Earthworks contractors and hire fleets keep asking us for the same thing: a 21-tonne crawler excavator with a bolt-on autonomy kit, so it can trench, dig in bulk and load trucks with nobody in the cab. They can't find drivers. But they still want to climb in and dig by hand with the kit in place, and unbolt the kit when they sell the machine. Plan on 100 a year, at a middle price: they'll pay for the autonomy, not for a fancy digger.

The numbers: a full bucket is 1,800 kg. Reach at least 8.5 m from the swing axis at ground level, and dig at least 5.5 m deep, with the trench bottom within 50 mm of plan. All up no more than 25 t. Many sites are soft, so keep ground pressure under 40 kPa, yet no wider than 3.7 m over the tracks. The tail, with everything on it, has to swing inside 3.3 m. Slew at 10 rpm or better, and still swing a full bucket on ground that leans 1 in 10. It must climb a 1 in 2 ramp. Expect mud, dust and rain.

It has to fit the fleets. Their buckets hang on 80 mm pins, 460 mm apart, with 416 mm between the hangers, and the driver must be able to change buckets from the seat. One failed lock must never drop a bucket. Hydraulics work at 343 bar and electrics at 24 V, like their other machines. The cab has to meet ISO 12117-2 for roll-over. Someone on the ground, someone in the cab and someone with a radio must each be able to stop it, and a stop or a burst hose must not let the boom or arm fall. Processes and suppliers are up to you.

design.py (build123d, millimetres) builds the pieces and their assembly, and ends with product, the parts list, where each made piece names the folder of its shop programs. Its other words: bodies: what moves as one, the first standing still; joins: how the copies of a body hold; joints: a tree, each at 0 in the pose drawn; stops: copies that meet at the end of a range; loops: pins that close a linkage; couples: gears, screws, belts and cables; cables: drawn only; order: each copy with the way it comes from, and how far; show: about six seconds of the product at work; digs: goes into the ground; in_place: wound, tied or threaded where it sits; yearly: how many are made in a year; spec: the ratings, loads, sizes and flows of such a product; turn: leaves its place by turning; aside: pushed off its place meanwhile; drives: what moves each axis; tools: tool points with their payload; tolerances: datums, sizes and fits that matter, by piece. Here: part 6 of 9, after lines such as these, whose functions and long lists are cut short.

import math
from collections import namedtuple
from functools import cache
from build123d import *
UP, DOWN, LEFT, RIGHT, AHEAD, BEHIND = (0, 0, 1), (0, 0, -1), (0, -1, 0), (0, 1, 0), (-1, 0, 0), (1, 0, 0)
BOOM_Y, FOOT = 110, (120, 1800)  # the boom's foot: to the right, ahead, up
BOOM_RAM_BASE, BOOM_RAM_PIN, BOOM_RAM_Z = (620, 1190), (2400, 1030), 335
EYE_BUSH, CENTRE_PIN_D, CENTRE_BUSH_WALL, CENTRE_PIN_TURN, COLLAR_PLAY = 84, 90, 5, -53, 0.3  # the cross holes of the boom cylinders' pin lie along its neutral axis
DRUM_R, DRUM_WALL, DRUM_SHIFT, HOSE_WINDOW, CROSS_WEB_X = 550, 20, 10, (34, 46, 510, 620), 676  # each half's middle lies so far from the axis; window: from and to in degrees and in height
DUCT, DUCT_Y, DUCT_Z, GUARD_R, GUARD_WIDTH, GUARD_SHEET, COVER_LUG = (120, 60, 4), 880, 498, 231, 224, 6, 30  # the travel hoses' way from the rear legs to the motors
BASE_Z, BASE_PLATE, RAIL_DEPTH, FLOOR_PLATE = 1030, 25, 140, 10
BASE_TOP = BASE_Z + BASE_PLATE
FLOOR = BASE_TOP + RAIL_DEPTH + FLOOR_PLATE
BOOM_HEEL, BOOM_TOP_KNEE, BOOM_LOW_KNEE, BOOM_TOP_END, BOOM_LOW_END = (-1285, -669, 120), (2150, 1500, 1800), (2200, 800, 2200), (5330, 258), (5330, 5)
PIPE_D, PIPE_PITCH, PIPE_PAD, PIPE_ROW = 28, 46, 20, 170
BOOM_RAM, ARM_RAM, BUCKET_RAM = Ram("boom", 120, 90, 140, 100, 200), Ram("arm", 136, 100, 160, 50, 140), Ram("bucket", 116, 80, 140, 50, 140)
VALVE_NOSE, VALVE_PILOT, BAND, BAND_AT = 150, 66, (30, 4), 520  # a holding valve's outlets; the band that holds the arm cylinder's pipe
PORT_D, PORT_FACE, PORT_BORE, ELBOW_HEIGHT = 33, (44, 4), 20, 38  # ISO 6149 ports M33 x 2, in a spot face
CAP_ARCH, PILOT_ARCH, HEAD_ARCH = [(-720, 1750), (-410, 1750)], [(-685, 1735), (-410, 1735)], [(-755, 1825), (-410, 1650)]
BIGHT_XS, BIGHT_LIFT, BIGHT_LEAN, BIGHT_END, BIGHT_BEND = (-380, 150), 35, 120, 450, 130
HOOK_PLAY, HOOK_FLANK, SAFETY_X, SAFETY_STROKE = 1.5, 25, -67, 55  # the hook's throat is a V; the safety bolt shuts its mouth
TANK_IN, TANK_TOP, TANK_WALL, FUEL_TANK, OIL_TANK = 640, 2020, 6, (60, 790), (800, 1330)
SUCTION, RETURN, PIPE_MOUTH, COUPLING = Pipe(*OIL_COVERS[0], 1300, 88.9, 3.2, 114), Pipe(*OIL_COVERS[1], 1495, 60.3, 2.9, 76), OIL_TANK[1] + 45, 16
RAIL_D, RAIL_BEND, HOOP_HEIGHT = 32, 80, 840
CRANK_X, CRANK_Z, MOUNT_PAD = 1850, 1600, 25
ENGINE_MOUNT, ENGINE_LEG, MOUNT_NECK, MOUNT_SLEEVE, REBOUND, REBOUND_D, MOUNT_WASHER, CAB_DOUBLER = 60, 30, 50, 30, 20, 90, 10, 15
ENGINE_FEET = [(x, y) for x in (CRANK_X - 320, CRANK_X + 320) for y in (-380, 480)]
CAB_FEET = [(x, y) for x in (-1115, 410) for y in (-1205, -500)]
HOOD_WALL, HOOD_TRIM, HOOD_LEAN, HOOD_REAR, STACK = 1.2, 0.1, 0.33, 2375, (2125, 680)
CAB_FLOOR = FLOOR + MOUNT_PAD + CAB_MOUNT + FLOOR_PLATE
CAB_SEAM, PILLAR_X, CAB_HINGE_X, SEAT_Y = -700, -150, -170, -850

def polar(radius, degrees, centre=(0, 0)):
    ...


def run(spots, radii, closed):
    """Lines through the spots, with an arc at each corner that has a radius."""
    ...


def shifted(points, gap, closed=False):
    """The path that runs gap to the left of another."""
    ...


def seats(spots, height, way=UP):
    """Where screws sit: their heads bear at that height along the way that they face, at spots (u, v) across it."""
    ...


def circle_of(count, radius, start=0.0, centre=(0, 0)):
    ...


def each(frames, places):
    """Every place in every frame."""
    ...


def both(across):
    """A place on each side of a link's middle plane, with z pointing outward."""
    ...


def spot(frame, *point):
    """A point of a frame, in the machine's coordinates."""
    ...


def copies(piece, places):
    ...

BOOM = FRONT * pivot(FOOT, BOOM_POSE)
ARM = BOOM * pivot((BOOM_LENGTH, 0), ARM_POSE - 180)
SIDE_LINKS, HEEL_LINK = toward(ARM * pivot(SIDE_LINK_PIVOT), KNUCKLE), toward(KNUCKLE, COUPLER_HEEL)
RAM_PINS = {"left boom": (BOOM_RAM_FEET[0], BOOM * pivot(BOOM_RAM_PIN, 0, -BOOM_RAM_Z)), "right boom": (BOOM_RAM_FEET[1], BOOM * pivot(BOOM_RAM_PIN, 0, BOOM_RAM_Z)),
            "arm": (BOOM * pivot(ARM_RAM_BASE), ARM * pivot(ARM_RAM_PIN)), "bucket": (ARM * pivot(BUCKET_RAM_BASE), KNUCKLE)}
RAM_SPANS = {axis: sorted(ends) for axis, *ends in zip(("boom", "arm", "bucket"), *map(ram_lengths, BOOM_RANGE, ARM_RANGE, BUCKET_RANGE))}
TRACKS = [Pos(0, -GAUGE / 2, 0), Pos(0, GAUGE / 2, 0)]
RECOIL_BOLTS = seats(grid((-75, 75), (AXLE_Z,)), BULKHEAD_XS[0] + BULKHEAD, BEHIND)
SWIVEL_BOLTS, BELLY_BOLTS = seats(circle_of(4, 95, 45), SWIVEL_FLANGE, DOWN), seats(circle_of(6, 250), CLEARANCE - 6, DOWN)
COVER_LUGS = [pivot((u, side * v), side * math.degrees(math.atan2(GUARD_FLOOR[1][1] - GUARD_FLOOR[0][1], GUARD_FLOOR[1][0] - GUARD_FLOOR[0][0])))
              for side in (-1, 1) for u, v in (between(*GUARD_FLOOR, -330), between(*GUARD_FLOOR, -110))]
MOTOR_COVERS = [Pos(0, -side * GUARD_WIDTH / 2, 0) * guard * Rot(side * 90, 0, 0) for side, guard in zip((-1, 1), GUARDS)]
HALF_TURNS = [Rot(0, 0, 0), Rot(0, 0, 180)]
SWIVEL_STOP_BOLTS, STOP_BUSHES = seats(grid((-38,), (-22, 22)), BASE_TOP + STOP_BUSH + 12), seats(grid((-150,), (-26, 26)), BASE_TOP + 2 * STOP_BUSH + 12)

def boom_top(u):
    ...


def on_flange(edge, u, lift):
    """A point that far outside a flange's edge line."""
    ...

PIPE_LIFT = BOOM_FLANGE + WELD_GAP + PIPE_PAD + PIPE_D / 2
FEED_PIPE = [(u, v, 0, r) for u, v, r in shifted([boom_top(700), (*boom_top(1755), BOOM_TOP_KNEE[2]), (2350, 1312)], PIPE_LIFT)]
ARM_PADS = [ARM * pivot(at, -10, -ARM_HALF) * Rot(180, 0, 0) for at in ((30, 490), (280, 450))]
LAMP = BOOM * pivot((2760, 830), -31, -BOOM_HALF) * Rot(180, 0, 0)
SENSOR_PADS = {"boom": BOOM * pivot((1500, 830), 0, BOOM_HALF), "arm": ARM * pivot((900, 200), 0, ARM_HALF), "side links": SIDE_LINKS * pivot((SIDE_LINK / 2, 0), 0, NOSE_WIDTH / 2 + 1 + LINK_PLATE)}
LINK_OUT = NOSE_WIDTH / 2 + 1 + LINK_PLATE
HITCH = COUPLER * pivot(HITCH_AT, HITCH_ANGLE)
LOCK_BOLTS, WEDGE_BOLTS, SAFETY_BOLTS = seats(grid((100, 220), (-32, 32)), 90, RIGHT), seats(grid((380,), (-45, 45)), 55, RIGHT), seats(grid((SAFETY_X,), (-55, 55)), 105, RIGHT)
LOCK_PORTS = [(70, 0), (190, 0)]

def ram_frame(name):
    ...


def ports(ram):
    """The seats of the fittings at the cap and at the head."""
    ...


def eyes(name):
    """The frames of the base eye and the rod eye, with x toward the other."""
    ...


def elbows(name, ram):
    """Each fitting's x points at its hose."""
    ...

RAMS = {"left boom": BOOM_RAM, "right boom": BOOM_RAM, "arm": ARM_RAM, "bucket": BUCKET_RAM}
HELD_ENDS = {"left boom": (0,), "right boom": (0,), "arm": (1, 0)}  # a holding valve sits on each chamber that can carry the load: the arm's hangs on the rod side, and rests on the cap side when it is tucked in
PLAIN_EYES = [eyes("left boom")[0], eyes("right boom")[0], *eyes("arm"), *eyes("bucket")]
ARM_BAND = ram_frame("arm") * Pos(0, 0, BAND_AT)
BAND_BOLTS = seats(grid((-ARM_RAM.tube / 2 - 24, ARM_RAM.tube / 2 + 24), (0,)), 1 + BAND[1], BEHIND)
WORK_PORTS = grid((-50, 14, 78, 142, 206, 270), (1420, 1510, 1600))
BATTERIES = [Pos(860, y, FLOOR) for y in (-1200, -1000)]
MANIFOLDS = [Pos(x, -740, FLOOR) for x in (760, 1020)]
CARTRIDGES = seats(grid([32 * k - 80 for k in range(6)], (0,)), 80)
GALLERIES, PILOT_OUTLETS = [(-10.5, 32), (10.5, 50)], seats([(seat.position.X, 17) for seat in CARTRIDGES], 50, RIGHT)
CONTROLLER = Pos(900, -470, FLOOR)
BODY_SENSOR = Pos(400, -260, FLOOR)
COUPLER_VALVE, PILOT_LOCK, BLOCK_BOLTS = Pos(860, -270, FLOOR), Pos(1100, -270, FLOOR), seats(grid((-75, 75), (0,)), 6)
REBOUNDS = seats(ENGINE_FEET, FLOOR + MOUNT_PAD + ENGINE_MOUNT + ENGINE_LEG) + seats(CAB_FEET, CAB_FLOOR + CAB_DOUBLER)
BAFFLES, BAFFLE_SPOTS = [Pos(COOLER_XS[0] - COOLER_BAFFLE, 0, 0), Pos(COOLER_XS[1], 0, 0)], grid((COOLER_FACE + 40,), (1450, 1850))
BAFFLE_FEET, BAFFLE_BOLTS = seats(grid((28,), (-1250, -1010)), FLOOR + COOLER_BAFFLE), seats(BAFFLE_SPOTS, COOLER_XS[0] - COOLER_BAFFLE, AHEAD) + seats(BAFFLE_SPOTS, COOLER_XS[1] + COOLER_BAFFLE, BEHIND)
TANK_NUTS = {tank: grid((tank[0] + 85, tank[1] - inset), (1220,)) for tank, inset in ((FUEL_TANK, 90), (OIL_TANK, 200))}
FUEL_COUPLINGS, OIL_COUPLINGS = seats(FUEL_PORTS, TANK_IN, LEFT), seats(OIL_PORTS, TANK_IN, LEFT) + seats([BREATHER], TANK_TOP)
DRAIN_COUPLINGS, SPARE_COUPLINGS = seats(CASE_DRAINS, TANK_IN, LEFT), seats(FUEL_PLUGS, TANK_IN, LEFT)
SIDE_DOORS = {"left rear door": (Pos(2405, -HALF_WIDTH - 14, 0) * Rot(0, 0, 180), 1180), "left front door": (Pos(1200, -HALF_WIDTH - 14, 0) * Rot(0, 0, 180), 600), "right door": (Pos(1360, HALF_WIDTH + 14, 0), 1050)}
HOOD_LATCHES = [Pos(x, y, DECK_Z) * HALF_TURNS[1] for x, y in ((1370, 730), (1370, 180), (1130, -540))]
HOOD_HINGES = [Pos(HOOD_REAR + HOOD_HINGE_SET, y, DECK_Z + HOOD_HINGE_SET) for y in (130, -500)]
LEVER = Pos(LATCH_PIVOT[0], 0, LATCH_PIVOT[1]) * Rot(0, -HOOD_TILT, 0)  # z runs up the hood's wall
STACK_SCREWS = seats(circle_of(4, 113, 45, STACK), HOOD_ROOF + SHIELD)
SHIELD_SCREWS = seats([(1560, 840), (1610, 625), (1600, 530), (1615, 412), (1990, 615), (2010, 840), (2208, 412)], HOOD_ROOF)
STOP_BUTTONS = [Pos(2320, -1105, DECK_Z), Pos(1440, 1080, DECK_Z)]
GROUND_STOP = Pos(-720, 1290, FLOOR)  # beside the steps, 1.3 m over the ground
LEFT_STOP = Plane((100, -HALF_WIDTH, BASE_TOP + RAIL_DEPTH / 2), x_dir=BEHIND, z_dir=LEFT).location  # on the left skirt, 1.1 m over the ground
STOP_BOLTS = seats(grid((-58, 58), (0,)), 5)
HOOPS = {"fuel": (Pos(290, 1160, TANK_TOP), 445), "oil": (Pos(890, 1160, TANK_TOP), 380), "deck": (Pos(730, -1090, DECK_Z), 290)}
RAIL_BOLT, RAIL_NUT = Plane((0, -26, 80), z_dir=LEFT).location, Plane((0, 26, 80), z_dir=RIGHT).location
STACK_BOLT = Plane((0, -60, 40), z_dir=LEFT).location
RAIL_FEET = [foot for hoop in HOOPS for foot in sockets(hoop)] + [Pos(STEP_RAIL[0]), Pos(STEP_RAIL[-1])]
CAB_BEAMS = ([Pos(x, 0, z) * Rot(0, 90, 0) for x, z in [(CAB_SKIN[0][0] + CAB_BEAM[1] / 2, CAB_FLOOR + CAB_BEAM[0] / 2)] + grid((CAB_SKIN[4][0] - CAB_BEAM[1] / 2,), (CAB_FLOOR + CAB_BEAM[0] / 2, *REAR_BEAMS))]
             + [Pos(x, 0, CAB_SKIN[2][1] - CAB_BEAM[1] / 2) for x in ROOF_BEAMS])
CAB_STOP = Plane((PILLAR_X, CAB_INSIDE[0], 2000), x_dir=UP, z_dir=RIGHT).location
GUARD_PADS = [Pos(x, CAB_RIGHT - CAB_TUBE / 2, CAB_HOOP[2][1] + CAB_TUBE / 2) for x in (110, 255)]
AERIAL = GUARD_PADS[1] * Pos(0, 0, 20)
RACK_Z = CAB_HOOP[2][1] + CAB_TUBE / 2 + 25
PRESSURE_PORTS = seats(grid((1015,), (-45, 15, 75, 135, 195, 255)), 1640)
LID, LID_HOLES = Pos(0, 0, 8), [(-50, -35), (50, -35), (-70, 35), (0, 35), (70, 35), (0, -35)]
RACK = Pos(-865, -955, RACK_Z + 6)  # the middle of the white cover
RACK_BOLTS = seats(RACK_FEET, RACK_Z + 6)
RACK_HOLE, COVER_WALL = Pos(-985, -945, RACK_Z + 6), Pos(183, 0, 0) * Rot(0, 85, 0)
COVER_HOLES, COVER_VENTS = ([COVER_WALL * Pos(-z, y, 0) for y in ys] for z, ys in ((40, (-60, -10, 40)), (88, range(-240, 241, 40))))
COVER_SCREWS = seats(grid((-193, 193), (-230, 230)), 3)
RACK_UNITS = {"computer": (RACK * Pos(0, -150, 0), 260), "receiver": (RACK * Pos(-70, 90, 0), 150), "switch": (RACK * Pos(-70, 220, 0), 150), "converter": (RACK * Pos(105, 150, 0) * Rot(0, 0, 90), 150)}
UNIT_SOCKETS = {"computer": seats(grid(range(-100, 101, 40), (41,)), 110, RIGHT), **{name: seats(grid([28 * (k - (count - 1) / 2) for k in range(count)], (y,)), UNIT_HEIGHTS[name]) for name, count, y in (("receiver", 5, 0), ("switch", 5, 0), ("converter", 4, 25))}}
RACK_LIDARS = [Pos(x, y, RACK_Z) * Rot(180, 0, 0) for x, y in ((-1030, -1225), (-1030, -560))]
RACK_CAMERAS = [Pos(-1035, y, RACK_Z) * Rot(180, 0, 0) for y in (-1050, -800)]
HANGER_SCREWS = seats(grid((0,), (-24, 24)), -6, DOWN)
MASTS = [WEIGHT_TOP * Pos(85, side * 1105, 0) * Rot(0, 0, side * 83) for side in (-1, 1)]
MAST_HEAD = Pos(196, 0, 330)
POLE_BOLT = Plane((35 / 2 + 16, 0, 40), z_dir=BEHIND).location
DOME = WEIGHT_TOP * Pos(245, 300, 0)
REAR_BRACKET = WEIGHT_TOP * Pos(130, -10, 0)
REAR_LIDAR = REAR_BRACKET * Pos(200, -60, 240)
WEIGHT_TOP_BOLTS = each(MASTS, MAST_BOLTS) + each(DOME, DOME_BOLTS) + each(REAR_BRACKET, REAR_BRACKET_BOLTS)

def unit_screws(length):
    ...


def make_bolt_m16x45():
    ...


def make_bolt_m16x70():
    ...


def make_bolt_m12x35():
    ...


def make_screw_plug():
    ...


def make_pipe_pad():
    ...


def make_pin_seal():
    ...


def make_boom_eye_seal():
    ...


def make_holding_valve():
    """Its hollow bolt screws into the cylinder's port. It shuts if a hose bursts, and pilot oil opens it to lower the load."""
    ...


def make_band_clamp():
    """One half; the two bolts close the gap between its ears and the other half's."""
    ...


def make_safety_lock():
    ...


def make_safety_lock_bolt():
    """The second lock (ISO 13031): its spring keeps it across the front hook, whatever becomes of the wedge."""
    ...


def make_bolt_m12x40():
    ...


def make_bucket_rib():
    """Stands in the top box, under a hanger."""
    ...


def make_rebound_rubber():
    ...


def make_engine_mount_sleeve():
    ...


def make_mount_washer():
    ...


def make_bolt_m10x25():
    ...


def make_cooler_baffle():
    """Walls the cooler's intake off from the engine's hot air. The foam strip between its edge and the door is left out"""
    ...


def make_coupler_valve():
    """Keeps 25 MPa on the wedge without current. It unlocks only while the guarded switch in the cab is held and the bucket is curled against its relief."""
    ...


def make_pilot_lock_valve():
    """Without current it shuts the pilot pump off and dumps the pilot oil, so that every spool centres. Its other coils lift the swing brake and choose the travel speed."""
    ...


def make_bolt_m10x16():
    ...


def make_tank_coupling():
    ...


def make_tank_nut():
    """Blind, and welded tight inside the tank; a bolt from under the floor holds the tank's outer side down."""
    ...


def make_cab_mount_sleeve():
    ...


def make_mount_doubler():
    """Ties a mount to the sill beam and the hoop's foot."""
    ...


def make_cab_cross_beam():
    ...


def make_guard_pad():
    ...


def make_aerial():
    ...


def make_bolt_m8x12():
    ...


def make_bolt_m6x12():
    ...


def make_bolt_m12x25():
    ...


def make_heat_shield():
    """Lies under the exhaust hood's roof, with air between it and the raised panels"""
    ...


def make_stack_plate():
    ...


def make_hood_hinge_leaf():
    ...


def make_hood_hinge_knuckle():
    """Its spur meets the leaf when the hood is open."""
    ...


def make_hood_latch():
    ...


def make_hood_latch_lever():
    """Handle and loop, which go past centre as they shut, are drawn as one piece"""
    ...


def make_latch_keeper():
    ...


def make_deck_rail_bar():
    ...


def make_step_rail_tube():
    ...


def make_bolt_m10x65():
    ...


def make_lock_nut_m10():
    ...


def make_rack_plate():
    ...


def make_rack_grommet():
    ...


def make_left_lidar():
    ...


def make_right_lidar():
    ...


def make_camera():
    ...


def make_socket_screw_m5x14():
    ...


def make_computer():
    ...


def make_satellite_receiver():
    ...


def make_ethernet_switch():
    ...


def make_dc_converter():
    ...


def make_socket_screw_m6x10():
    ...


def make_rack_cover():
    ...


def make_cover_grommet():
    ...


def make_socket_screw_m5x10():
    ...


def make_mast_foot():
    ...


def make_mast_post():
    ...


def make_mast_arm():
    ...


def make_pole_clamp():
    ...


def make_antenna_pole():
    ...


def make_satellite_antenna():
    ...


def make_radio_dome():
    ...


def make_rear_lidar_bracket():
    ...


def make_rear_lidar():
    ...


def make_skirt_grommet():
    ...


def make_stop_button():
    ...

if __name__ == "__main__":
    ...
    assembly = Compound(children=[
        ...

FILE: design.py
        HOOPS["deck"][0] * Pos(RAIL_D / 2, 0, HOOP_HEIGHT / 2) * Rot(0, 90, 0) * make_deck_rail_bar(),  # Deck rail bar-1
        Pos() * make_step_rail_tube(),  # Step rail tube-1
        *copies(make_bolt_m10x65(), each(RAIL_FEET, RAIL_BOLT)),  # Bolt M10x65
        *copies(make_lock_nut_m10(), each(RAIL_FEET, RAIL_NUT)),  # Lock nut M10
        Pos() * make_rack_plate(),  # Rack plate-1
        RACK_HOLE * make_rack_grommet(),  # Rack grommet-1
        RACK_LIDARS[0] * make_left_lidar(),  # Left lidar-1
        RACK_LIDARS[1] * make_right_lidar(),  # Right lidar-1
        *copies(make_camera(), RACK_CAMERAS),  # Camera
        *copies(make_socket_screw_m5x14(), each(RACK_LIDARS + RACK_CAMERAS, HANGER_SCREWS)),  # Socket screw M5x14
        RACK_UNITS["computer"][0] * make_computer(),  # Computer-1
        RACK_UNITS["receiver"][0] * make_satellite_receiver(),  # Satellite receiver-1
        RACK_UNITS["switch"][0] * make_ethernet_switch(),  # Ethernet switch-1
        RACK_UNITS["converter"][0] * make_dc_converter(),  # DC converter-1
        *copies(make_socket_screw_m6x10(), [frame * seat for frame, length in RACK_UNITS.values() for seat in unit_screws(length)]),  # Socket screw M6x10
        RACK * make_rack_cover(),  # Rack cover-1
        *copies(make_cover_grommet(), each(RACK, COVER_HOLES)),  # Cover grommet
        *copies(make_socket_screw_m5x10(), each(RACK, COVER_SCREWS)),  # Socket screw M5x10
        *copies(make_bolt_m10x25(), RACK_BOLTS),  # Bolt M10x25
        MASTS[0] * make_mast_foot(),  # Mast foot-1
        MASTS[0] * make_mast_post(),  # Mast post-1
        MASTS[0] * Pos(0, 0, MAST_HEAD.position.Z + 40) * make_mast_arm(),  # Mast arm-1
        MASTS[0] * MAST_HEAD * make_pole_clamp(),  # Pole clamp-1
        MASTS[0] * MAST_HEAD * make_antenna_pole(),  # Antenna pole-1
        MASTS[0] * MAST_HEAD * POLE_BOLT * make_bolt_m10x16(),  # Bolt M10x16-31
        MASTS[0] * MAST_HEAD * Pos(0, 0, 130) * make_satellite_antenna(),  # Satellite antenna-1
        MASTS[1] * make_mast_foot(),  # Mast foot-2
        MASTS[1] * make_mast_post(),  # Mast post-2
        MASTS[1] * Pos(0, 0, MAST_HEAD.position.Z + 40) * make_mast_arm(),  # Mast arm-2
        MASTS[1] * MAST_HEAD * make_pole_clamp(),  # Pole clamp-2
        MASTS[1] * MAST_HEAD * make_antenna_pole(),  # Antenna pole-2
        MASTS[1] * MAST_HEAD * POLE_BOLT * make_bolt_m10x16(),  # Bolt M10x16-32
        MASTS[1] * MAST_HEAD * Pos(0, 0, 130) * make_satellite_antenna(),  # Satellite antenna-2
        DOME * make_radio_dome(),  # Radio dome-1
        REAR_BRACKET * make_rear_lidar_bracket(),  # Rear lidar bracket-1
        *copies(make_bolt_m10x25(), WEIGHT_TOP_BOLTS),  # Bolt M10x25
        REAR_LIDAR * make_rear_lidar(),  # Rear lidar-1
        *copies(make_socket_screw_m5x14(), each(REAR_LIDAR, HANGER_SCREWS)),  # Socket screw M5x14
        *copies(make_stop_button(), STOP_BUTTONS),  # Stop button
        *copies(make_bolt_m6x12(), each(STOP_BUTTONS, STOP_BOLTS)),  # Bolt M6x12
        *copies(make_pin_seal(), each(PLAIN_EYES, both(EYE_BUSH / 2))),  # Pin seal
        *copies(make_boom_eye_seal(), each([eyes("left boom")[1], eyes("right boom")[1]], both(EYE_BUSH / 2))),  # Boom eye seal
        *copies(make_holding_valve(), [elbows(name, RAMS[name])[end] for name, ends in HELD_ENDS.items() for end in ends]),  # Holding valve
        *copies(make_band_clamp(), each(ARM_BAND, HALF_TURNS)),  # Band clamp
        *copies(make_bolt_m10x25(), each(ARM_BAND, BAND_BOLTS)),  # Bolt M10x25
        *copies(make_lock_nut_m10(), each(ARM_BAND * HALF_TURNS[1], BAND_BOLTS)),  # Lock nut M10
        *copies(make_bucket_rib(), [HITCH * Pos(0, 0, side * (LINK_OUT + 17)) for side in (-1, 1)]),  # Bucket rib
        HITCH * make_safety_lock(),  # Safety lock-1
        HITCH * make_safety_lock_bolt(),  # Safety lock bolt-1
        *copies(make_bolt_m12x35(), each(HITCH, SAFETY_BOLTS)),  # Bolt M12x35
        *copies(make_engine_mount_sleeve(), [Pos(x, y, FLOOR + MOUNT_PAD) for x, y in ENGINE_FEET]),  # Engine mount sleeve
        *copies(make_cab_mount_sleeve(), [Pos(x, y, FLOOR + MOUNT_PAD) for x, y in CAB_FEET]),  # Cab mount sleeve
        *copies(make_rebound_rubber(), REBOUNDS),  # Rebound rubber
        *copies(make_mount_washer(), each(REBOUNDS, Pos(0, 0, REBOUND))),  # Mount washer
        *copies(make_mount_doubler(), [Pos(x, y, CAB_FLOOR) for x, y in CAB_FEET]),  # Mount doubler
        *copies(make_cab_cross_beam(), CAB_BEAMS),  # Cab cross beam
        *copies(make_stop_button(), [GROUND_STOP, CAB_STOP]),  # Stop button
        *copies(make_bolt_m6x12(), each([GROUND_STOP, CAB_STOP], STOP_BOLTS)),  # Bolt M6x12
        *copies(make_tank_nut(), [Pos(x, y, FLOOR + 6) for tank in TANK_NUTS for x, y in TANK_NUTS[tank]]),  # Tank nut
        *copies(make_bolt_m16x45(), seats(TANK_NUTS[FUEL_TANK] + TANK_NUTS[OIL_TANK], FLOOR - FLOOR_PLATE, DOWN)),  # Bolt M16x45
        *copies(make_tank_coupling(), DRAIN_COUPLINGS),  # Tank coupling
        COUPLER_VALVE * make_coupler_valve(),  # Coupler valve-1
        PILOT_LOCK * make_pilot_lock_valve(),  # Pilot lock valve-1
        *copies(make_cooler_baffle(), BAFFLES),  # Cooler baffle
        *copies(make_bolt_m10x16(), each([COUPLER_VALVE, PILOT_LOCK], BLOCK_BOLTS) + each(BAFFLES, BAFFLE_FEET) + BAFFLE_BOLTS),  # Bolt M10x16
        Pos() * make_heat_shield(),  # Heat shield-1
        Pos() * make_stack_plate(),  # Stack plate-1
        *copies(make_bolt_m6x12(), STACK_SCREWS + SHIELD_SCREWS),  # Bolt M6x12
        *copies(make_hood_hinge_leaf(), HOOD_HINGES),  # Hood hinge leaf
        *copies(make_hood_hinge_knuckle(), HOOD_HINGES),  # Hood hinge knuckle
        *copies(make_hood_latch(), HOOD_LATCHES),  # Hood latch
        *copies(make_hood_latch_lever(), each(HOOD_LATCHES, LEVER)),  # Hood latch lever
        *copies(make_latch_keeper(), each(HOOD_LATCHES, LEVER)),  # Latch keeper
        *copies(make_pipe_pad(), ARM_PADS),  # Pipe pad
        *copies(make_guard_pad(), GUARD_PADS),  # Guard pad
        AERIAL * make_aerial(),  # Aerial-1
        *copies(make_tank_coupling(), SPARE_COUPLINGS),  # Tank coupling
        *copies(make_screw_plug(), each(SPARE_COUPLINGS, Pos(0, 0, COUPLING))),  # Screw plug
        *copies(make_bolt_m12x25(), each(each(MOTOR_COVERS, COVER_LUGS), Pos(0, 0, GUARD_SHEET)) + BELLY_BOLTS),  # Bolt M12x25
        *copies(make_bolt_m16x70(), each(TRACKS, RECOIL_BOLTS)),  # Bolt M16x70
        *copies(make_bolt_m12x35(), SWIVEL_STOP_BOLTS),  # Bolt M12x35
        *copies(make_bolt_m12x40(), each(STOP_BUSHES, Pos(0, 0, 3))),  # Bolt M12x40
        LAMP * Pos(0, 0, 134) * make_bolt_m10x16(),  # Bolt M10x16-45
        Pos(*STACK, 2490) * STACK_BOLT * make_bolt_m8x12(),  # Bolt M8x12-6
        LEFT_STOP * make_stop_button(),  # Stop button-5
        *copies(make_bolt_m6x12(), each(LEFT_STOP, STOP_BOLTS)),  # Bolt M6x12
        LEFT_STOP * Pos(0, 0, -80) * Rot(180, 0, 0) * make_skirt_grommet(),  # Skirt grommet-1
    ])


# Materials and finishes
M_S355 = "structural steel S355"
M_S235 = "mild steel S235"
M_DC01 = "steel DC01"
M_CRMO = "alloy steel 42CrMo4"
M_MNCR = "case-hardening steel 16MnCr5"
M_C45 = "steel C45"
M_WEAR = "wear steel 450 HB"
M_BRONZE = "phosphor bronze"
M_IRON = "cast iron"
M_ASA = "ASA"
M_ALU = "aluminium 5052-H32"
M_ALU6 = "aluminium 6061-T6"
M_FR4 = "FR4"
ORANGE = "#f5560c paint"
DARK = "#2b3440 paint"
BLACK = "#17191c paint"
DUST = "#77705f paint"
GREY = "#59626b paint"
WORN = "#958f7c paint"
HOOD = "#37485c plastic"
HOOD_BLUE = "#37485c paint"
WHITE = "white plastic"
ZINC = "zinc steel"
STEEL = "steel"
CHROME = "chrome"
BRONZE = "bronze"
RUBBER = "black rubber"
ALU = "aluminium"
YELLOW = "#e8c21a paint"
BLACKP = "black plastic"
PANE = "clear"


def named(text):
    """ "Pin-1..3, Link-1" as a list of copies."""
    names = []
    for item in text.split(", "):
        piece, _, numbers = item.rpartition("-")
        names += [f"{piece}-{k}" for k in range(int(numbers.split("..")[0]), int(numbers.split("..")[-1]) + 1)] if item[0] != "@" else [item]
    return names


def made(folder, material, finish, **words):
    return {"folder": folder, "material": material, "finish": finish, **words}


def bought(name, finish, grams, **words):
    return {"bought": name, "finish": finish, "grams": grams, **words}


def tapped(places, d, start, end, pitch=None, male=False):
    """A bought unit's threads, from start to end under each seat."""
    pitch = pitch or {4: 0.7, 5: 0.8, 6: 1, 8: 1.25, 10: 1.5, 12: 1.75, 16: 2, 20: 2.5}[d]
    return [{"male": male, "d": d, "pitch": pitch, "from": spot(place, 0, 0, -start), "to": spot(place, 0, 0, -end)} for place in places]


def joined(kind, these, those):
    return [[a, b, kind] for a in named(these) for b in named(those)]


def put(names, way=None, travel=0):
    return {"put": named(names), **({"from": way, "travel": travel} if way else {})}


def singly(names, way, travel):
    return [put(name, way, travel) for name in named(names)]


def behind(door):
    """A latch's way out of its shut door, past the posts and up."""
    return [spot(Rot(*SIDE_DOORS[door][0].orientation), *move) for move in ((0, -8, 0), (-70, 0, 0), (0, 0, 250), (0, -260, 0), (0, 0, 2000))]


def hinge(name, on, moves, frame, **words):
    """A hinge on the z axis of a frame."""
    return {"name": name, "type": "hinge", "on": on, "moves": moves, "at": spot(frame, 0, 0, 0), "axis": list(frame.z_axis.direction), **words}


IDLER_UNIT = "front idler with yoke, recoil spring and grease adjuster, 20 t class"
LOWER_ROLLER, UPPER_ROLLER = "sealed track roller, 20 t class", "sealed carrier roller, 20 t class"
FINAL_DRIVE = "travel drive: two-speed piston motor, wet brake and 50:1 planetary reducer, 33 kNm"
TRACK_GROUP = "track group: chain of 49 links, 190 pitch, with 900 mm triple grouser shoes"
SLEWING_RING = "slewing ring ball bearing 1320 x 105, 90 inner teeth of module 12"
SWIVEL = "hydraulic swivel joint, 6 ways, 35 MPa, with absolute angle sensor, CAN, 0.1 degree, 24 V 1 W"
STOP_BUSH_UNIT = "rubber bush 34 x 12 with flanges and steel sleeve, M12"

LOWER_BEARING, UPPER_BEARING = "spherical roller bearing 22220, 100 x 180 x 46", "spherical roller bearing 22218, 90 x 160 x 40"
SWING_MOTOR = "axial piston swing motor 115 cm3, 30 MPa, with disc brake and relief valves"

LOCK_CYLINDER = "hydraulic block cylinder 50/35 x 125, 25 MPa, with pilot-operated check valve"
SAFETY_LOCK = "spring-applied locking cylinder, bolt 50 x 55, drawn back by oil, 25 MPa"

CAB_DOOR_HINGE, CAB_LOCK = "weld-on lift-off hinge 24 x 100", "weld-on slam lock with inside handle, flush outside handle and key"

DOOR_HINGE, DOOR_LATCH = "weld-on lift-off hinge 24 x 100 with stop and hold-open detent", "paddle slam latch with lock"
HOOD_HINGE, HOOD_LATCH = "weld-on friction hinge 36 x 120 with counterbalance and stop, 90 Nm", "weld-on over-centre toggle latch, 125 long"


# Hoses and wires

def on(body, frame, *points):
    return [(body, spot(frame, *point)) for point in points]


def house(*points):
    return on("upper", Pos(), *points)


def cable(d, finish, *stretches):
    """A smooth line through points, each on its body."""
    points = [point for stretch in stretches for point in stretch]
    chords = [(Vector(b[1]) - Vector(a[1])) / math.dist(a[1], b[1]) ** 2 for a, b in zip(points, points[1:])]
    return {"d": d, "finish": finish, "through": [[body, at, [round(c, 4) for c in (come + go).normalized()]] for (body, at), come, go in zip(points, chords[:1] + chords, chords + chords[-1:])]}


def screwed(port, height=0):
    """A hose's end, straight out of its port."""
    return on("upper", port, (0, 0, height), (0, 0, height + 25))


def outlet(name, ram, end):
    nose = VALVE_NOSE if end in HELD_ENDS.get(name, ()) else 55
    return on(f"{name} barrel", elbows(name, ram)[end], (nose, 0, ELBOW_HEIGHT), (nose + 30, 0, ELBOW_HEIGHT))


def valve_pilot(name, k=0):
    return on(f"{name} barrel", elbows(name, RAMS[name])[HELD_ENDS[name][k]], (VALVE_NOSE, 0, VALVE_PILOT), (VALVE_NOSE + 30, 0, VALVE_PILOT))


def block_port(block, x):
    """Up out of a solenoid valve's block."""
    return on("upper", block, (x, 25, 80), (x, 25, 125))


def coil(block, x):
    return on("upper", block, (x, -20, 175), (x, -20, 135))


def to_motor(side, z, bearing, lane, port):
    """From the swivel through the drum's window, the rear leg and the duct to a travel motor under its guard."""
    y = DUCT_Y + lane
    points = [(*polar(65, bearing), z), (*polar(250, bearing), z), (*polar(DRUM_R - 10, bearing, (DRUM_SHIFT, 0)), z), (740, 640 + lane, z - 15), (960, y - 12, DUCT_Z + 8), (1110, y, DUCT_Z), (1270, y, DUCT_Z), (1430, y, DUCT_Z),
              (1560, (y + 825) / 2, (DUCT_Z + port) / 2 + 10), (1700, 825, port + 2), (1755, 825, port)]
    return on("undercarriage", Pos(), *[(x, side * y, z) for x, y, z in points])


def gallery(k, way):
    """The supply and tank ports at that end of a pilot manifold."""
    return each(MANIFOLDS[k], seats(GALLERIES, 100 * way[0], way))


def work_port(column, row):
    y, z = WORK_PORTS[3 * column + row]
    return house((845, y, z), (800, y, z))


def heel_loop(across, lift=0):
    """Over the swing motor and down behind the boom's heel: this bight pays out 300 as the boom goes down."""
    y = BOOM_Y + across
    return house(*[(x, y, z + lift) for x, z in [(470, 1775), (370, 1765), (295, 1700), *[polar(90, angle, (182, 1630)) for angle in (-15, -70, -125, -180)], (90, 1850)]]) + on("boom", BOOM, (200, 470 + lift, across))


def boom_foot(column, across):
    """The four middle lines come from the main valve, and the outer two from the coupler valve."""
    y = BOOM_Y + across
    if column in (0, 5):
        return block_port(COUPLER_VALVE, -40 if column == 0 else -13) + house((790, -215, 1560), *([(740, -120, 1740), (680, 180, 1800)] if column else [(660, y - 40, 1730)])) + heel_loop(across)
    return work_port(column, 2) + house((660, (y + WORK_PORTS[3 * column][0]) / 2, 1710)) + heel_loop(across)


def pipe_start(across):
    return on("boom", BOOM, *[(*on_flange(boom_top, u, PIPE_LIFT), across) for u in (620, 700)])


def pipe_end(across):
    return on("boom", BOOM, *[(*on_flange(boom_top, u, PIPE_LIFT), across) for u in (5050, 5130)])


def along_boom(across, lift):
    """Clipped along the boom's top, over the pipe clamps."""
    line = Wire(run([Vector(p[:2]) for p in shifted([boom_top(700), BOOM_TOP_KNEE, boom_top(5050)], lift)], [0, BOOM_TOP_KNEE[2] + lift, 0], False))
    return on("boom", BOOM, *[(*tuple(line.position_at(k / 12))[:2], across) for k in range(13)])


def barrel_pipe(name, ram, across, end):
    top, high = ports(ram)[1].position.Z, 30 if ram is ARM_RAM else ram.tube / 2 + 28
    return outlet(name, ram, 1) + on(f"{name} barrel", ram_frame(name), (high, across, top - (420 if ram is ARM_RAM else 330)), (high, across, end + 50), (high, across, end))


def boom_bight(name, y, start, corners, end):
    """From a boom cylinder's fitting down to the floor beside the main web, and up to that height again: this bight pays out 500 as the cylinder swings forward."""
    path = [start[-1][1][::2], *corners, *[(x, FLOOR + BIGHT_LIFT) for x in BIGHT_XS], (BIGHT_XS[1] + BIGHT_LEAN, end), (BIGHT_END, end)]
    line = Wire(run([Vector(x, y, z) for x, z in path], [BIGHT_BEND] * len(path), False))
    points = [tuple(line.position_at(k / 24)) for k in range(1, 25)]
    return start + on(f"{name} barrel", Pos(), *points[:3]) + house(*points[3:])


RED = "#b8281e rubber"
ROWS = [row + side * PIPE_PITCH / 2 for row in (-PIPE_ROW, 0, PIPE_ROW) for side in (-1, 1)]
AUX_LOOP = [(-130, -120, -255), (-80, 90, -255), (130, 180, -240), (400, 90, -215), (590, -50, -205), (745, -40, -200), (790, 110, -195)]
HOSES = [
    # Tank, pumps, cooler and main valve; air from the cleaner through turbocharger and charge cooler to the manifold; coolant, exhaust and fuel
    cable(100, RUBBER, house((PIPE_MOUTH, SUCTION.y, SUCTION.z), (CRANK_X - 260, SUCTION.y, SUCTION.z))),
    *[cable(32, RUBBER, house((1700, y, z), (1620, y - 5, z), (1440, y - 150, z), (1380, port + 110, z), (1280, port + 5, 1560), (1230, port, 1560))) for y, z, port in ((640, 1560, 200), (630, 1620, 20))],
    cable(32, RUBBER, house((1615, 800, 1600), (1560, 800, 1590), (1420, 620, 1480), (1380, 310, 1440), (1280, 205, 1440), (1230, 200, 1440))),
    cable(45, RUBBER, house((1230, 20, 1440), (1280, 15, 1442), (1470, -100, 1580), (1260, -355, 1885), (1235, -690, 1840), (1410, -795, 1850), (1490, -800, 1850))),
    cable(72, RUBBER, house((1490, -800, 1960), (1440, -795, 1960), (1280, -735, 1945), (1170, -535, 1945), (1220, -260, 1965), (1365, 260, 1895), (1515, 660, 1965), (1600, 820, 1790), (1545, RETURN.y - 5, RETURN.z + 70), (PIPE_MOUTH + 50, RETURN.y, RETURN.z + 5), (PIPE_MOUTH, RETURN.y, RETURN.z))),
    cable(70, RUBBER, house((1330, -630, 1533), (1335, -540, 1555), (1420, -400, 1760), (1530, -320, 2080), (1700, -280, 2240), (2000, -270, 2240), (2150, -270, 2110), (2140, -230, 1975), (2100, -130, 1928), (2095, -60, 1925))),
    cable(60, ALU, house((2180, -10, 1915), (2225, -18, 1908), (2275, -90, 1890), (2275, -220, 1885), (2240, -480, 1960), (2170, -650, 2000), (2165, -725, 2000))),
    cable(60, ALU, house((1560, -725, 2010), (1560, -670, 2010), (1655, -450, 2000), (1660, -380, 2000))),
    cable(45, RUBBER, house((2075, -725, 2020), (2075, -660, 2020), (2030, -600, 2070), (1940, -570, 2105), (1875, -510, 2105), (1860, -440, 2105))),
    cable(45, RUBBER, house((2160, -725, 1400), (2165, -600, 1410), (2190, -430, 1480), (2185, -290, 1540), (2120, -222, 1560), (2055, -215, 1560))),
    cable(80, STEEL, house((2110, 130, 1930), (2110, 300, 1925), (2150, 520, 1950), (2160, 620, 2035))),
    *[cable(12, RUBBER, screwed(coupling, COUPLING), house((660, 505, z), (800, 510, z), (1230, 520, z), (1420, 300, z + 100), (1480, y + 40, 1600), (1550, y, 1600)))
      for coupling, z, y in zip(FUEL_COUPLINGS[1:], (1280, 1360), (20, -110))],
    # Swing motor, swivel and travel motors
    *[cable(25, RUBBER, work_port(column, 1), house((680, y, 1590), (590, y, 1622), (545, y, 1627))) for column, y in ((2, 85), (3, 150))],
    # The swing motor's make-up line, case drain and brake release; the travel motors' drain and speed pilot through the swivel's last two ways
    cable(19, RUBBER, house((870, 110, 1635), (820, 110, 1645), (700, 115, 1665), (590, 116, 1668), (545, 116, 1668))),
    cable(14, RUBBER, house((470, 209, 1545), (480, 250, 1550), (700, 370, 1640), (950, 480, 1560)), screwed(DRAIN_COUPLINGS[1], COUPLING)[::-1]),
    cable(9, RUBBER, block_port(PILOT_LOCK, -30), house((980, -215, 1450), (760, -170, 1540), (520, -70, 1545), (480, -15, 1545))),
    cable(14, RUBBER, house((40, 0, 1120), (80, 0, 1122), (170, 120, 1230), (280, 310, 1350), (480, 322, 1400), (700, 325, 1420), (800, 420, 1430), (1000, 530, 1440)), screwed(DRAIN_COUPLINGS[0], COUPLING)[::-1]),
    cable(9, RUBBER, block_port(PILOT_LOCK, 0), house((1000, -200, 1420), (760, -150, 1440), (640, -118, 1410), (420, -118, 1390), (260, -110, 1290), (130, -30, 1110), (70, 0, 1080), (40, 0, 1078))),
    *[cable(22, RUBBER, work_port(column, 0), house((700, y, z), (450, y, z), (280, y, z - 50), (150, (y + end) / 2, low + 70), (70, end, low), (40, end, low)))
      for column, y, z, end, low in ((0, -95, 1440, -25, 1140), (1, -60, 1490, -25, 1100), (4, 255, 1490, 25, 1100), (5, 290, 1440, 25, 1140))],
    *[cable(d, RUBBER, to_motor(side, *way)) for side in (-1, 1) for d, *way in ((25, 560, 38, -38, 386), (25, 592, 38, -8, 426), (14, 560, 42.5, 18, 462), (9, 592, 42.5, 36, 484))],
    # Pilot supply through the lock valve, its dump and the return, the coupler valve's feed and return, and a line from each cartridge to the shuttle valve at its spool
    cable(14, RUBBER, house((1725, 1080, 1600), (1720, 1130, 1595), (1650, 1150, 1550), (1560, 990, 1420), (1440, 700, 1360), (1310, 400, 1345), (1300, -120, 1350), (1200, -215, 1390)), block_port(PILOT_LOCK, 30)[::-1]),
    cable(14, RUBBER, on("upper", PILOT_LOCK, (30, -45, 40), (35, -90, 42)), house((1190, -500, 1250), (1200, -660, 1250)), screwed(gallery(1, BEHIND)[0])[::-1]),
    cable(14, RUBBER, on("upper", PILOT_LOCK, (0, -45, 60), (5, -90, 62)), house((1150, -500, 1280), (1185, -655, 1275))),
    *[cable(14, RUBBER, block_port(COUPLER_VALVE, x), house((890 + x, -200, 1400), (900 + x, -120, 1420), (900 + x, -80, 1420))) for x in (13, 40)],
    cable(14, RUBBER, screwed(gallery(1, BEHIND)[1]), house((1185, -655, 1275), (1275, -200, 1370), (1280, 380, 1370), (1245, 540, 1342)), screwed(OIL_COUPLINGS[1], COUPLING)[::-1]),
    *[cable(14, RUBBER, screwed(here)[:1], screwed(there)[:1]) for here, there in zip(gallery(0, BEHIND), gallery(1, AHEAD))],
    *[cable(9, RUBBER, screwed(port), house((x, -610, 1300), ((x + end) / 2, -380, 1500), (end, -120, 1560), (end, -80, 1560)))
      for port, end in zip(each(MANIFOLDS, PILOT_OUTLETS), range(882, 1160, 24)) for x in [port.position.X]],
    *[cable(16, RUBBER, start, house((280 + dx, SEAT_Y + dy, CAB_FLOOR + 15), (288 + dx, SEAT_Y + dy, CAB_FLOOR - 18), (350 + dx, SEAT_Y + 20 + dy, FLOOR + 24), (480, -720 + dy, FLOOR + 22), (560, -640 + dy, FLOOR + 30), (610, -622 + dy, 1250),
                                     (660, -600 + dy, 1350), (740, -480 + dy, 1620), (end - 50, -160, 1700), (end, -50, 1700)))
      for dx, dy, end, start in (
        (0, -18, 930, house((140, SEAT_Y - 335, 1360), (200, SEAT_Y - 320, 1360), (268, SEAT_Y - 110, 1360))),
        (0, 18, 950, house((140, SEAT_Y + 335, 1360), (200, SEAT_Y + 320, 1360), (268, SEAT_Y + 110, 1360))),
        (-18, 0, 1090, house((-920, SEAT_Y, 1300), (-850, SEAT_Y + 20, 1292), (-560, SEAT_Y + 205, 1290), (-430, SEAT_Y + 228, 1290), (-300, SEAT_Y + 230, 1290), (0, SEAT_Y + 230, 1290), (130, SEAT_Y + 228, 1294), (235, SEAT_Y + 150, 1325), (255, SEAT_Y + 45, 1335))))],
    # Boom cylinders
    *[line for name, column, side in (("left boom", 0, -1), ("right boom", 5, 1)) for y in [BOOM_Y + side * BOOM_RAM_Z] for line in (
        cable(28, RUBBER, boom_bight(name, y, outlet(name, BOOM_RAM, 0), CAP_ARCH, 1470), house((540, y - side * 18, 1474), (640, y - side * 70, 1490)), work_port(column, 1)[::-1]),
        cable(9, RUBBER, boom_bight(name, y + side * 23, valve_pilot(name), PILOT_ARCH, 1440), house((720, y - side * 20, 1450), (890, y - side * 90, 1480), (900, BOOM_Y + side * 190, 1480))),
        cable(26, ORANGE, barrel_pipe(name, BOOM_RAM, side * 45, 900)),
        cable(28, RUBBER, boom_bight(name, y + side * 45, barrel_pipe(name, BOOM_RAM, side * 45, 900)[-1:] + on(f"{name} barrel", ram_frame(name), (98, side * 45, 860)), HEAD_ARCH, 1550),
              house((540, y + side * 20, 1553), (650, y - side * 60, 1560)), work_port(column - side, 1)[::-1]))],
    # Round the boom's foot to its six pipes
    *[cable(PIPE_D, ORANGE, boom_foot(column, across), pipe_start(across)) for column, across in enumerate(ROWS)],
    # Arm cylinder: both chambers, and the pilot lines of its two holding valves
    cable(PIPE_D, RUBBER, outlet("arm", ARM_RAM, 0), on("boom", BOOM, (2990, 1455, 15), (2700, 1400, ROWS[3]), (2420, 1366, ROWS[3]), (*FEED_PIPE[-1][:2], ROWS[3]))),
    cable(26, ORANGE, barrel_pipe("arm", ARM_RAM, -104, 450)),
    cable(PIPE_D, RUBBER, barrel_pipe("arm", ARM_RAM, -104, 450)[-1:], on("arm barrel", ram_frame("arm"), (34, -104, 400), (85, -90, 220)), on("boom", BOOM, (3160, 1400, -70), (2920, 1480, -45), (2650, 1410, ROWS[2]), (2420, 1366, ROWS[2]), (*FEED_PIPE[-1][:2], ROWS[2]))),
    cable(26, RUBBER, valve_pilot("arm"), on("arm barrel", ram_frame("arm"), (15, -135, 1500), (15, -130, 900), (30, -136, BAND_AT), (45, -130, 330)),
          on("boom", BOOM, (3230, 1345, -110), (2900, 1410, -100), (2550, 1375, -90)), along_boom(-90, 90)[3::-1], heel_loop(-90, 40)[::-1], house((680, 25, 1770), (860, 30, 1700), (900, 20, 1640))),
    cable(9, RUBBER, valve_pilot("arm", 1), on("boom", BOOM, (3110, 1405, 40), (2980, 1420, 80), (2800, 1415, 90), (2550, 1375, 90)),
          along_boom(90, 90)[3::-1], heel_loop(90, 40)[::-1], house((620, 205, 1850), (780, 203, 1790), (885, 200, 1705), (900, 200, 1640))),
    # Loops across the arm's pivot, to the bucket cylinder and the arm's pipes
    cable(PIPE_D, RUBBER, pipe_end(ROWS[1]), on("boom", BOOM, (5400, 330, -190), (5700, 270, -215)),
          on("arm", ARM, (-170, 130, -215), (20, 260, -190), (260, 225, -180), (470, 80, -180), (650, 170, -180), (610, 470, -180), (570, 700, -170)), outlet("bucket", BUCKET_RAM, 0)[::-1]),
    cable(PIPE_D, RUBBER, pipe_end(ROWS[0]), on("boom", BOOM, (5400, 270, -250)), on("arm", ARM, *AUX_LOOP, (810, 220, -188), (880, 298, -184), (936, 299, -184))),
    cable(26, ORANGE, barrel_pipe("bucket", BUCKET_RAM, 45, 480)),

    cable(PIPE_D, RUBBER, pipe_end(ROWS[4]), on("boom", BOOM, (5400, 330, 190), (5700, 270, 215)),
          on("arm", ARM, (-170, 130, 215), (20, 260, 190), (260, 225, 180), (470, 170, 180), (600, 330, 180), (620, 600, 180), (710, 750, 110)), on("bucket barrel", ram_frame("bucket"), (98, 45, 440), (98, 45, 480))),
    cable(PIPE_D, RUBBER, pipe_end(ROWS[5]), on("boom", BOOM, (5400, 270, 250)),
          on("arm", ARM, *[(a, b, -z) for a, b, z in AUX_LOOP], (790, 390, 200), (790, 520, 165), (790, 535, 40), (790, 530, -120), (830, 440, -195), (915, 355, -186), (964, 341, -184))),
    # From the arm's pipes between the links to the coupler's lock
    *[cable(14, RUBBER, on("arm", ARM, (*end, -184), (end[0] + 25, end[1] - 28, -184), (end[0] + 130, end[1] - 30, -184), (end[0] + 190, 180, -195), (2215, 285, -150), (2400, 270, across), (2640, 330, across), (2900, 215, across)),
            on("bucket", HITCH, (-10, 330, across), (x - 30, 200, across), (x, 125, 0), (x, 70, 0)))
      for end, across, (x, z) in zip(((1990, 1), (2018, 43)), (-20, 20), LOCK_PORTS)],
    cable(10, RUBBER, on("bucket", HITCH, (LOCK_PORTS[1][0], 125, 0), (140, 135, -30), (30, 125, -40), (0, 125, -8), (SAFETY_X + 35, 125, 0))),  # the unlocking line draws the safety bolt back too
    cable(8, RUBBER, on("boom", BOOM, (2170, 1330, -215), (2200, 1300, -238), (2240, 1180, -232), (2290, 1110, -245), (2335, 1060, -262))),  # grease line to the cylinders' pin
]
LID_PLUGS = [CONTROLLER * Pos(x, y, 6) for x, y in LID_HOLES]
LOOM, FUSES = sorted(circle_of(6, 5.5, 15)), FLOOR + 130  # six leads through one grommet; the fuse box's top


def terminal(k, sign):
    return on("upper", BATTERIES[k], (140 * sign, 50, 240), (140 * sign, 50, 257))


def plug(k, aside=0):
    """Out of a socket on the valve board, through its hole in the lid."""
    return on("upper", LID_PLUGS[k], (aside, 0, 22), (aside, 0, 70))


def sensor_plug(body, pad, aside=0):
    return on(body, pad, (aside, 42, 32), (aside, 70, 32))


def unit_plug(unit, k):
    return on("upper", RACK_UNITS[unit][0] * UNIT_SOCKETS[unit][k], (0, 0, 12), (0, 0, 45))


def roof_run(k, aside=0):
    """One strand of the harness: out of the white cover, across the roof, down behind the cab and on to the deck."""
    y = 50 * k - 60
    points = on("upper", RACK, (150, y, 40), (215, y, 40)) + house((-520, -1000 + 35 * k, 2985), (-300, -960 + 25 * k, 2985), (0, -800 + 22 * k, 2990), (320, -560 + 22 * k, 2990), (520, -500 + 18 * k, 2975), (592, -495 + 18 * k, 2850), (588, -495 + 18 * k, 2300))
    return [(body, (x, y + aside, z)) for body, (x, y, z) in points]


def deck_run(k):
    """Along the hood's foot to the counterweight."""
    return house((660, -600 + 18 * k, 2090), (880, -800 - 10 * k, 2066 + 8 * k), (1110, -1050 - 5 * k, 2066 + 8 * k), (1700, -1062, 2066 + 10 * k), (2200, -1058, 2066 + 10 * k), (2400, -1040, 2085 + 10 * k))


WIRES = [
    # Batteries, starter and fuse box
    cable(14, RUBBER, terminal(0, 1), house((860, -1050, 1520)), terminal(1, -1)[::-1]),
    cable(14, RUBBER, terminal(0, -1), house((675, -1180, 1505), (650, -1215, 1440), (645, -1220, FLOOR))),
    cable(14, RED, terminal(1, 1), house((1070, -1040, 1500), (1130, -1150, 1400), (1130, -1160, FUSES))),
    cable(14, RED, house((1150, -1200, FUSES), (1150, -1195, 1380), (1170, -950, 1420), (1170, -600, 1380), (1420, -200, 1620), (1520, 180, 1690), (1543, 200, 1690))),
    cable(8, RED, house((1600, -340, 1897), (1570, -340, 1930), (1500, -250, 1850), (1510, 130, 1730), (1550, 170, 1715))),
    cable(14, RUBBER, house((1600, -270, 1755), (1598, -270, 1715), (1520, -265, 1500), (1440, -260, 1280), (1435, -260, FLOOR))),
    cable(9, RUBBER, house((1110, -1150, FUSES), (1110, -1145, 1370), (1080, -900, 1440), (900, -600, 1440), (830, -450, 1340)), plug(2, -4)[::-1]),
    # Valve board
    *[cable(5, RUBBER, on("upper", LID_PLUGS[k], (*strand, 22), (*strand, 62), (*strand, 85), (strand[0], strand[1] - 70, 170)), on("upper", MANIFOLDS[k] * seat, (0, 45, 135), (0, 0, 95), (0, 0, 78)))
      for k in (0, 1) for strand, seat in zip(LOOM, CARTRIDGES)],
    *[cable(5, RUBBER, on("upper", LID_PLUGS[4], (*strand, 22), (*strand, 70), (strand[0] + 15, strand[1] + 50, 300), (strand[0] + 40, strand[1] + 240, 530)), on("upper", port, (0, -45, 125), (0, 0, 85), (0, 0, 64)))
      for strand, port in zip(LOOM, [Pos(seat.position) for seat in PRESSURE_PORTS])],
    cable(6, YELLOW, plug(2, 5), house((860, -430, 1700), (1000, -100, 1990), (1360, 480, 2012), (1400, 760, 2012), (1405, 1000, 2010)), on("upper", STOP_BUTTONS[1], (-20, -20, -35), (-6, 0, -12), (-5, 0, 0))),
    cable(6, YELLOW, on("upper", STOP_BUTTONS[1], (0, -6, 0), (0, -8, -20)), house((1400, 1000, 1900), (1370, 600, 1650), (1340, 480, 1320), (1290, 448, 1230), (1210, 440, 1216), (1140, 440, 1215), (700, 440, 1215), (-200, 560, 1215), (-330, 640, 1215), (-620, 645, 1215), (-680, 648, 1215), (-700, 700, 1215), (-700, 760, 1215), (-700, 1100, 1215), (-702, 1165, 1218)), on("upper", GROUND_STOP, (0, -70, 25), (0, -38, 30))),
    # Into the cab: the stop button, and the key and coupler switches in the right console
    *[cable(6, finish, house((1095, -1160 - dy, FUSES), (1090, -1150 - dy, 1380), (1060, -900, 1470), (760, -650 + dy, 1420), (660, -630 + dy, 1290), (610, -634 + dy, 1275), (565, -650 + dy, 1250), (490, -730 + dy, 1246), (350, -865 + dy, 1246), (298, -868 + dy, 1262), (294, -868 + dy, 1300)), end)
      for finish, dy, end in ((YELLOW, 0, house((300, -1000, 1285), (270, -1200, 1285), (150, -1268, 1300), (-80, -1270, 1400), (-92, -1270, 1850)) + on("upper", CAB_STOP, (0, 70, 20), (0, 38, 30))), (RUBBER, 36, house((275, -700, 1400), (200, -530, 1420), (140, -515, 1420))))],
    # The left ground stop's lead leaves the cab stop's under the cab, and drops through the floor's opening to the skirt
    cable(6, YELLOW, house((350, -865, 1246), (290, -920, 1226), (220, -990, 1180), (130, -1100, 1130)), on("upper", LEFT_STOP, (0, 0, -120), (0, 0, -80), (0, 0, 0))),
    # The engine's control unit and the pilot lock valve's shut-off coil are fed through the safety relay; the valve board gives the one CAN, and drives the other three coils
    cable(9, RUBBER, house((1130, -1200, FUSES), (1135, -1190, 1400), (1180, -950, 1450), (1180, -600, 1420), (1400, -200, 1660), (1560, 90, 1830), (1620, 130, 1865), (1660, 130, 1865))),
    cable(7, RUBBER, house((900, -435, 1290), (960, -400, 1500), (1250, -300, 1720), (1500, 60, 1850), (1620, 220, 1870), (1660, 220, 1870))),
    cable(5, RUBBER, house((1150, -1160, FUSES), (1150, -1150, 1400), (1160, -900, 1480), (1130, -450, 1450)), coil(PILOT_LOCK, 36)),
    *[cable(5, RUBBER, plug(5, aside), house((900 + aside, -470, 1380)), coil(block, x)) for block, x, aside in ((PILOT_LOCK, -36, 0), (PILOT_LOCK, 0, 5), (COUPLER_VALVE, 0, -5))],
    cable(7, RUBBER, sensor_plug("upper", BODY_SENSOR, -4), house((440, -190, 1330), (640, -190, 1440), (640, -112, 1450), (400, -112, 1420), (150, -60, 1340), (25, -5, 1260), (15, 0, BASE_TOP + 150))),  # the swing angle's sensor
    cable(6, YELLOW, on("upper", STOP_BUTTONS[0], (5, 0, 0), (6, 2, -14), (30, 50, -40)), house((2370, -900, 2010), (2372, -600, 2010), (2372, 700, 2010), (2300, 1000, 2010), (1700, 1040, 2010)), on("upper", STOP_BUTTONS[1], (40, 0, -38), (2, 0, -14), (0, 0, 0))),
    # Inertial sensors and the boom's lamp
    cable(7, RUBBER, plug(3, -4), house((800, -420, 1420), (660, -450, 1800), (640, -450, 1890), (600, -448, 1895), (585, -400, 1880), (575, -300, 1780), (440, -192, 1330)), sensor_plug("upper", BODY_SENSOR)[::-1]),
    cable(9, RUBBER, sensor_plug("upper", BODY_SENSOR, 4), house((400, -190, 1330), (520, -200, 1650), (540, -110, 1800)), heel_loop(-170, 50), along_boom(-170, 85), on("boom", BOOM, (5400, 380, -170), (5720, 320, -200)),
          on("arm", ARM, (-200, 150, -240), (-20, 150, -270), (130, 215, -265), (400, 125, -240), (600, -95, -215), (780, -125, -205), (870, -165, -120), (900, -165, 150), (950, -70, 200), (960, 280, 182)), sensor_plug("arm", SENSOR_PADS["arm"], 4)[::-1]),
    cable(7, RUBBER, along_boom(-170, 85)[2:3], on("boom", BOOM, (1480, 1250, 100), (1500, 1150, 250)), sensor_plug("boom", SENSOR_PADS["boom"])[::-1]),
    cable(7, RUBBER, sensor_plug("arm", SENSOR_PADS["arm"], -4), on("arm", ARM, (980, 330, 175), (1200, 290, 168), (1600, 220, 168), (2000, 140, 172), (2280, 70, 255)), on("side links", SIDE_LINKS, (130, 100, 245)), sensor_plug("side links", SENSOR_PADS["side links"])[::-1]),
    cable(8, RUBBER, along_boom(-170, 85)[5:6], on("boom", BOOM, (2500, 1370, -215), (2540, 1200, -238), (2640, 990, -232)), on("boom", LAMP, (-90, 0, 50), (-35, 0, 60))),
    # Roof harness: supply, CAN, the rear lidar and radio, and the antennas
    cable(11, RUBBER, roof_run(2, -3.5), house((665, -478, 2130), (680, -486, 2040), (720, -560, 1850), (1000, -1000, 1620), (1105, -1195, 1400), (1110, -1200, FUSES))),
    cable(7, RUBBER, roof_run(2, 5.5), house((665, -466, 2130), (680, -474, 2040), (720, -455, 1700), (880, -440, 1380)), on("upper", LID_PLUGS[3], (3, 0, 75), (3, 0, 22))),
    cable(16, RUBBER, roof_run(1), deck_run(1), house((2560, -930, 2075), (2680, -700, 2075), (2750, -420, 2080), (2755, -260, 2170)), on("upper", REAR_LIDAR, (0, -125, 20), (0, -95, 35))),
    cable(12, RUBBER, roof_run(0, -2.5), deck_run(0), house((2470, -1040, 2110)), on("upper", MASTS[0], (-45, -20, 200), (-60, -10, 380), (-20, 0, 412), (60, 0, 410), (150, 0, 420), (180, 0, 465))),
    cable(12, RUBBER, deck_run(0)[-1:], house((2540, -900, 2062), (2640, -600, 2058), (2660, -200, 2058), (2660, 100, 2058), (2560, 300, 2058), (2580, 600, 2060), (2565, 830, 2062), (2540, 960, 2085)),
          on("upper", MASTS[1], (-45, 20, 200), (-60, 10, 380), (-20, 0, 412), (60, 0, 410), (150, 0, 420), (180, 0, 465))),
    cable(7, RUBBER, on("upper", STOP_BUTTONS[0], (38, 25, 30), (65, 45, 25)), house((2480, -975, 2062), (2560, -895, 2060), (2655, -600, 2056), (2675, -200, 2056), (2680, 80, 2056), (2640, 190, 2075)), on("upper", DOME, (-35, -49, 40))),
    cable(9, RUBBER, on("upper", REAR_LIDAR, (0, 95, 35), (0, 130, 20)), on("upper", DOME, (50, -130, 90), (40, -45, 40))),
    cable(5, RUBBER, on("upper", AERIAL, (0, -16, 40), (0, -45, 40)), roof_run(0, 6.5)[4::-1], on("upper", RACK, (140, -30, 60), (125, 0, 92), (20, 65, 100)), unit_plug("receiver", 4)[::-1]),
    # Inside and under the rack
    *[cable(6, RUBBER, unit_plug(unit, k), on("upper", RACK, way, (102, max(y + 35, 20), 98), (124, max(y + 15, -3), 92), (138, y + 12, 55), (150, y, 40)))
      for unit, k, way, y in (("converter", 0, (92, 85, 100), 36.5), ("switch", 4, (10, 195, 86), 45.5), ("switch", 3, (-25, 200, 86), -10), ("receiver", 2, (-40, 70, 102), -59), ("receiver", 3, (-12, 70, 102), -65))],
    *[cable(6, finish, unit_plug(*one), on("upper", RACK, way), unit_plug(*other)[::-1]) for finish, one, way, other in (
        (RED, ("converter", 1), (90, 60, 95), ("computer", 5)), (RED, ("converter", 2), (0, 130, 108), ("receiver", 1)), (RED, ("converter", 3), (0, 205, 108), ("switch", 2)),
        (RUBBER, ("switch", 0), (-120, 155, 108), ("receiver", 0)), (RUBBER, ("switch", 1), (0, 110, 105), ("computer", 4)))],
    *[cable(6, RUBBER, unit_plug("computer", k), house((-975, -938 + k, RACK_Z + 45), (-985, -950 + 3 * k, RACK_Z + 20), (-988, -950 + 3 * k, RACK_Z - 10), (-1010, y + way, RACK_Z - 20), (-1020, y + way / 2, RACK_Z - 15)))
      for k, (y, way) in enumerate(((-1225, 90), (-1050, 68), (-800, -68), (-560, -90)))],
    cable(7, RUBBER, house((900, -435, 1290), (800, -560, 1350), (680, -615, 1325), (608, -620, 1278), (570, -635, 1253), (490, -710, 1248), (350, -835, 1246), (298, -850, 1262), (295, -835, 1300), (290, -600, 1295), (230, -425, 1290), (60, -420, 1290), (-300, -420, 1290), (-600, -420, 1292), (-760, -430, 1325), (-870, -470, 1500), (-890, -520, 1800), (-900, -540, 1960))),
]


def rams(name, ram, on, to):
    """A cylinder's swing about its base pin, the slide of its rod, and the pin that closes the loop."""
    base, eye = RAM_PINS[name]
    span = (eye.position - base.position).length
    travel = [round(end - span, 2) for end in RAM_SPANS[ram.axis]]
    slide = {**hinge(f"{name} rod", f"{name} barrel", f"{name} rod", ram_frame(name)), "type": "slide", "range": travel}
    return [hinge(f"{name} barrel", on, f"{name} barrel", base), slide], {"between": [f"{name} rod", to], "at": spot(eye, 0, 0, 0), "axis": RIGHT}, travel
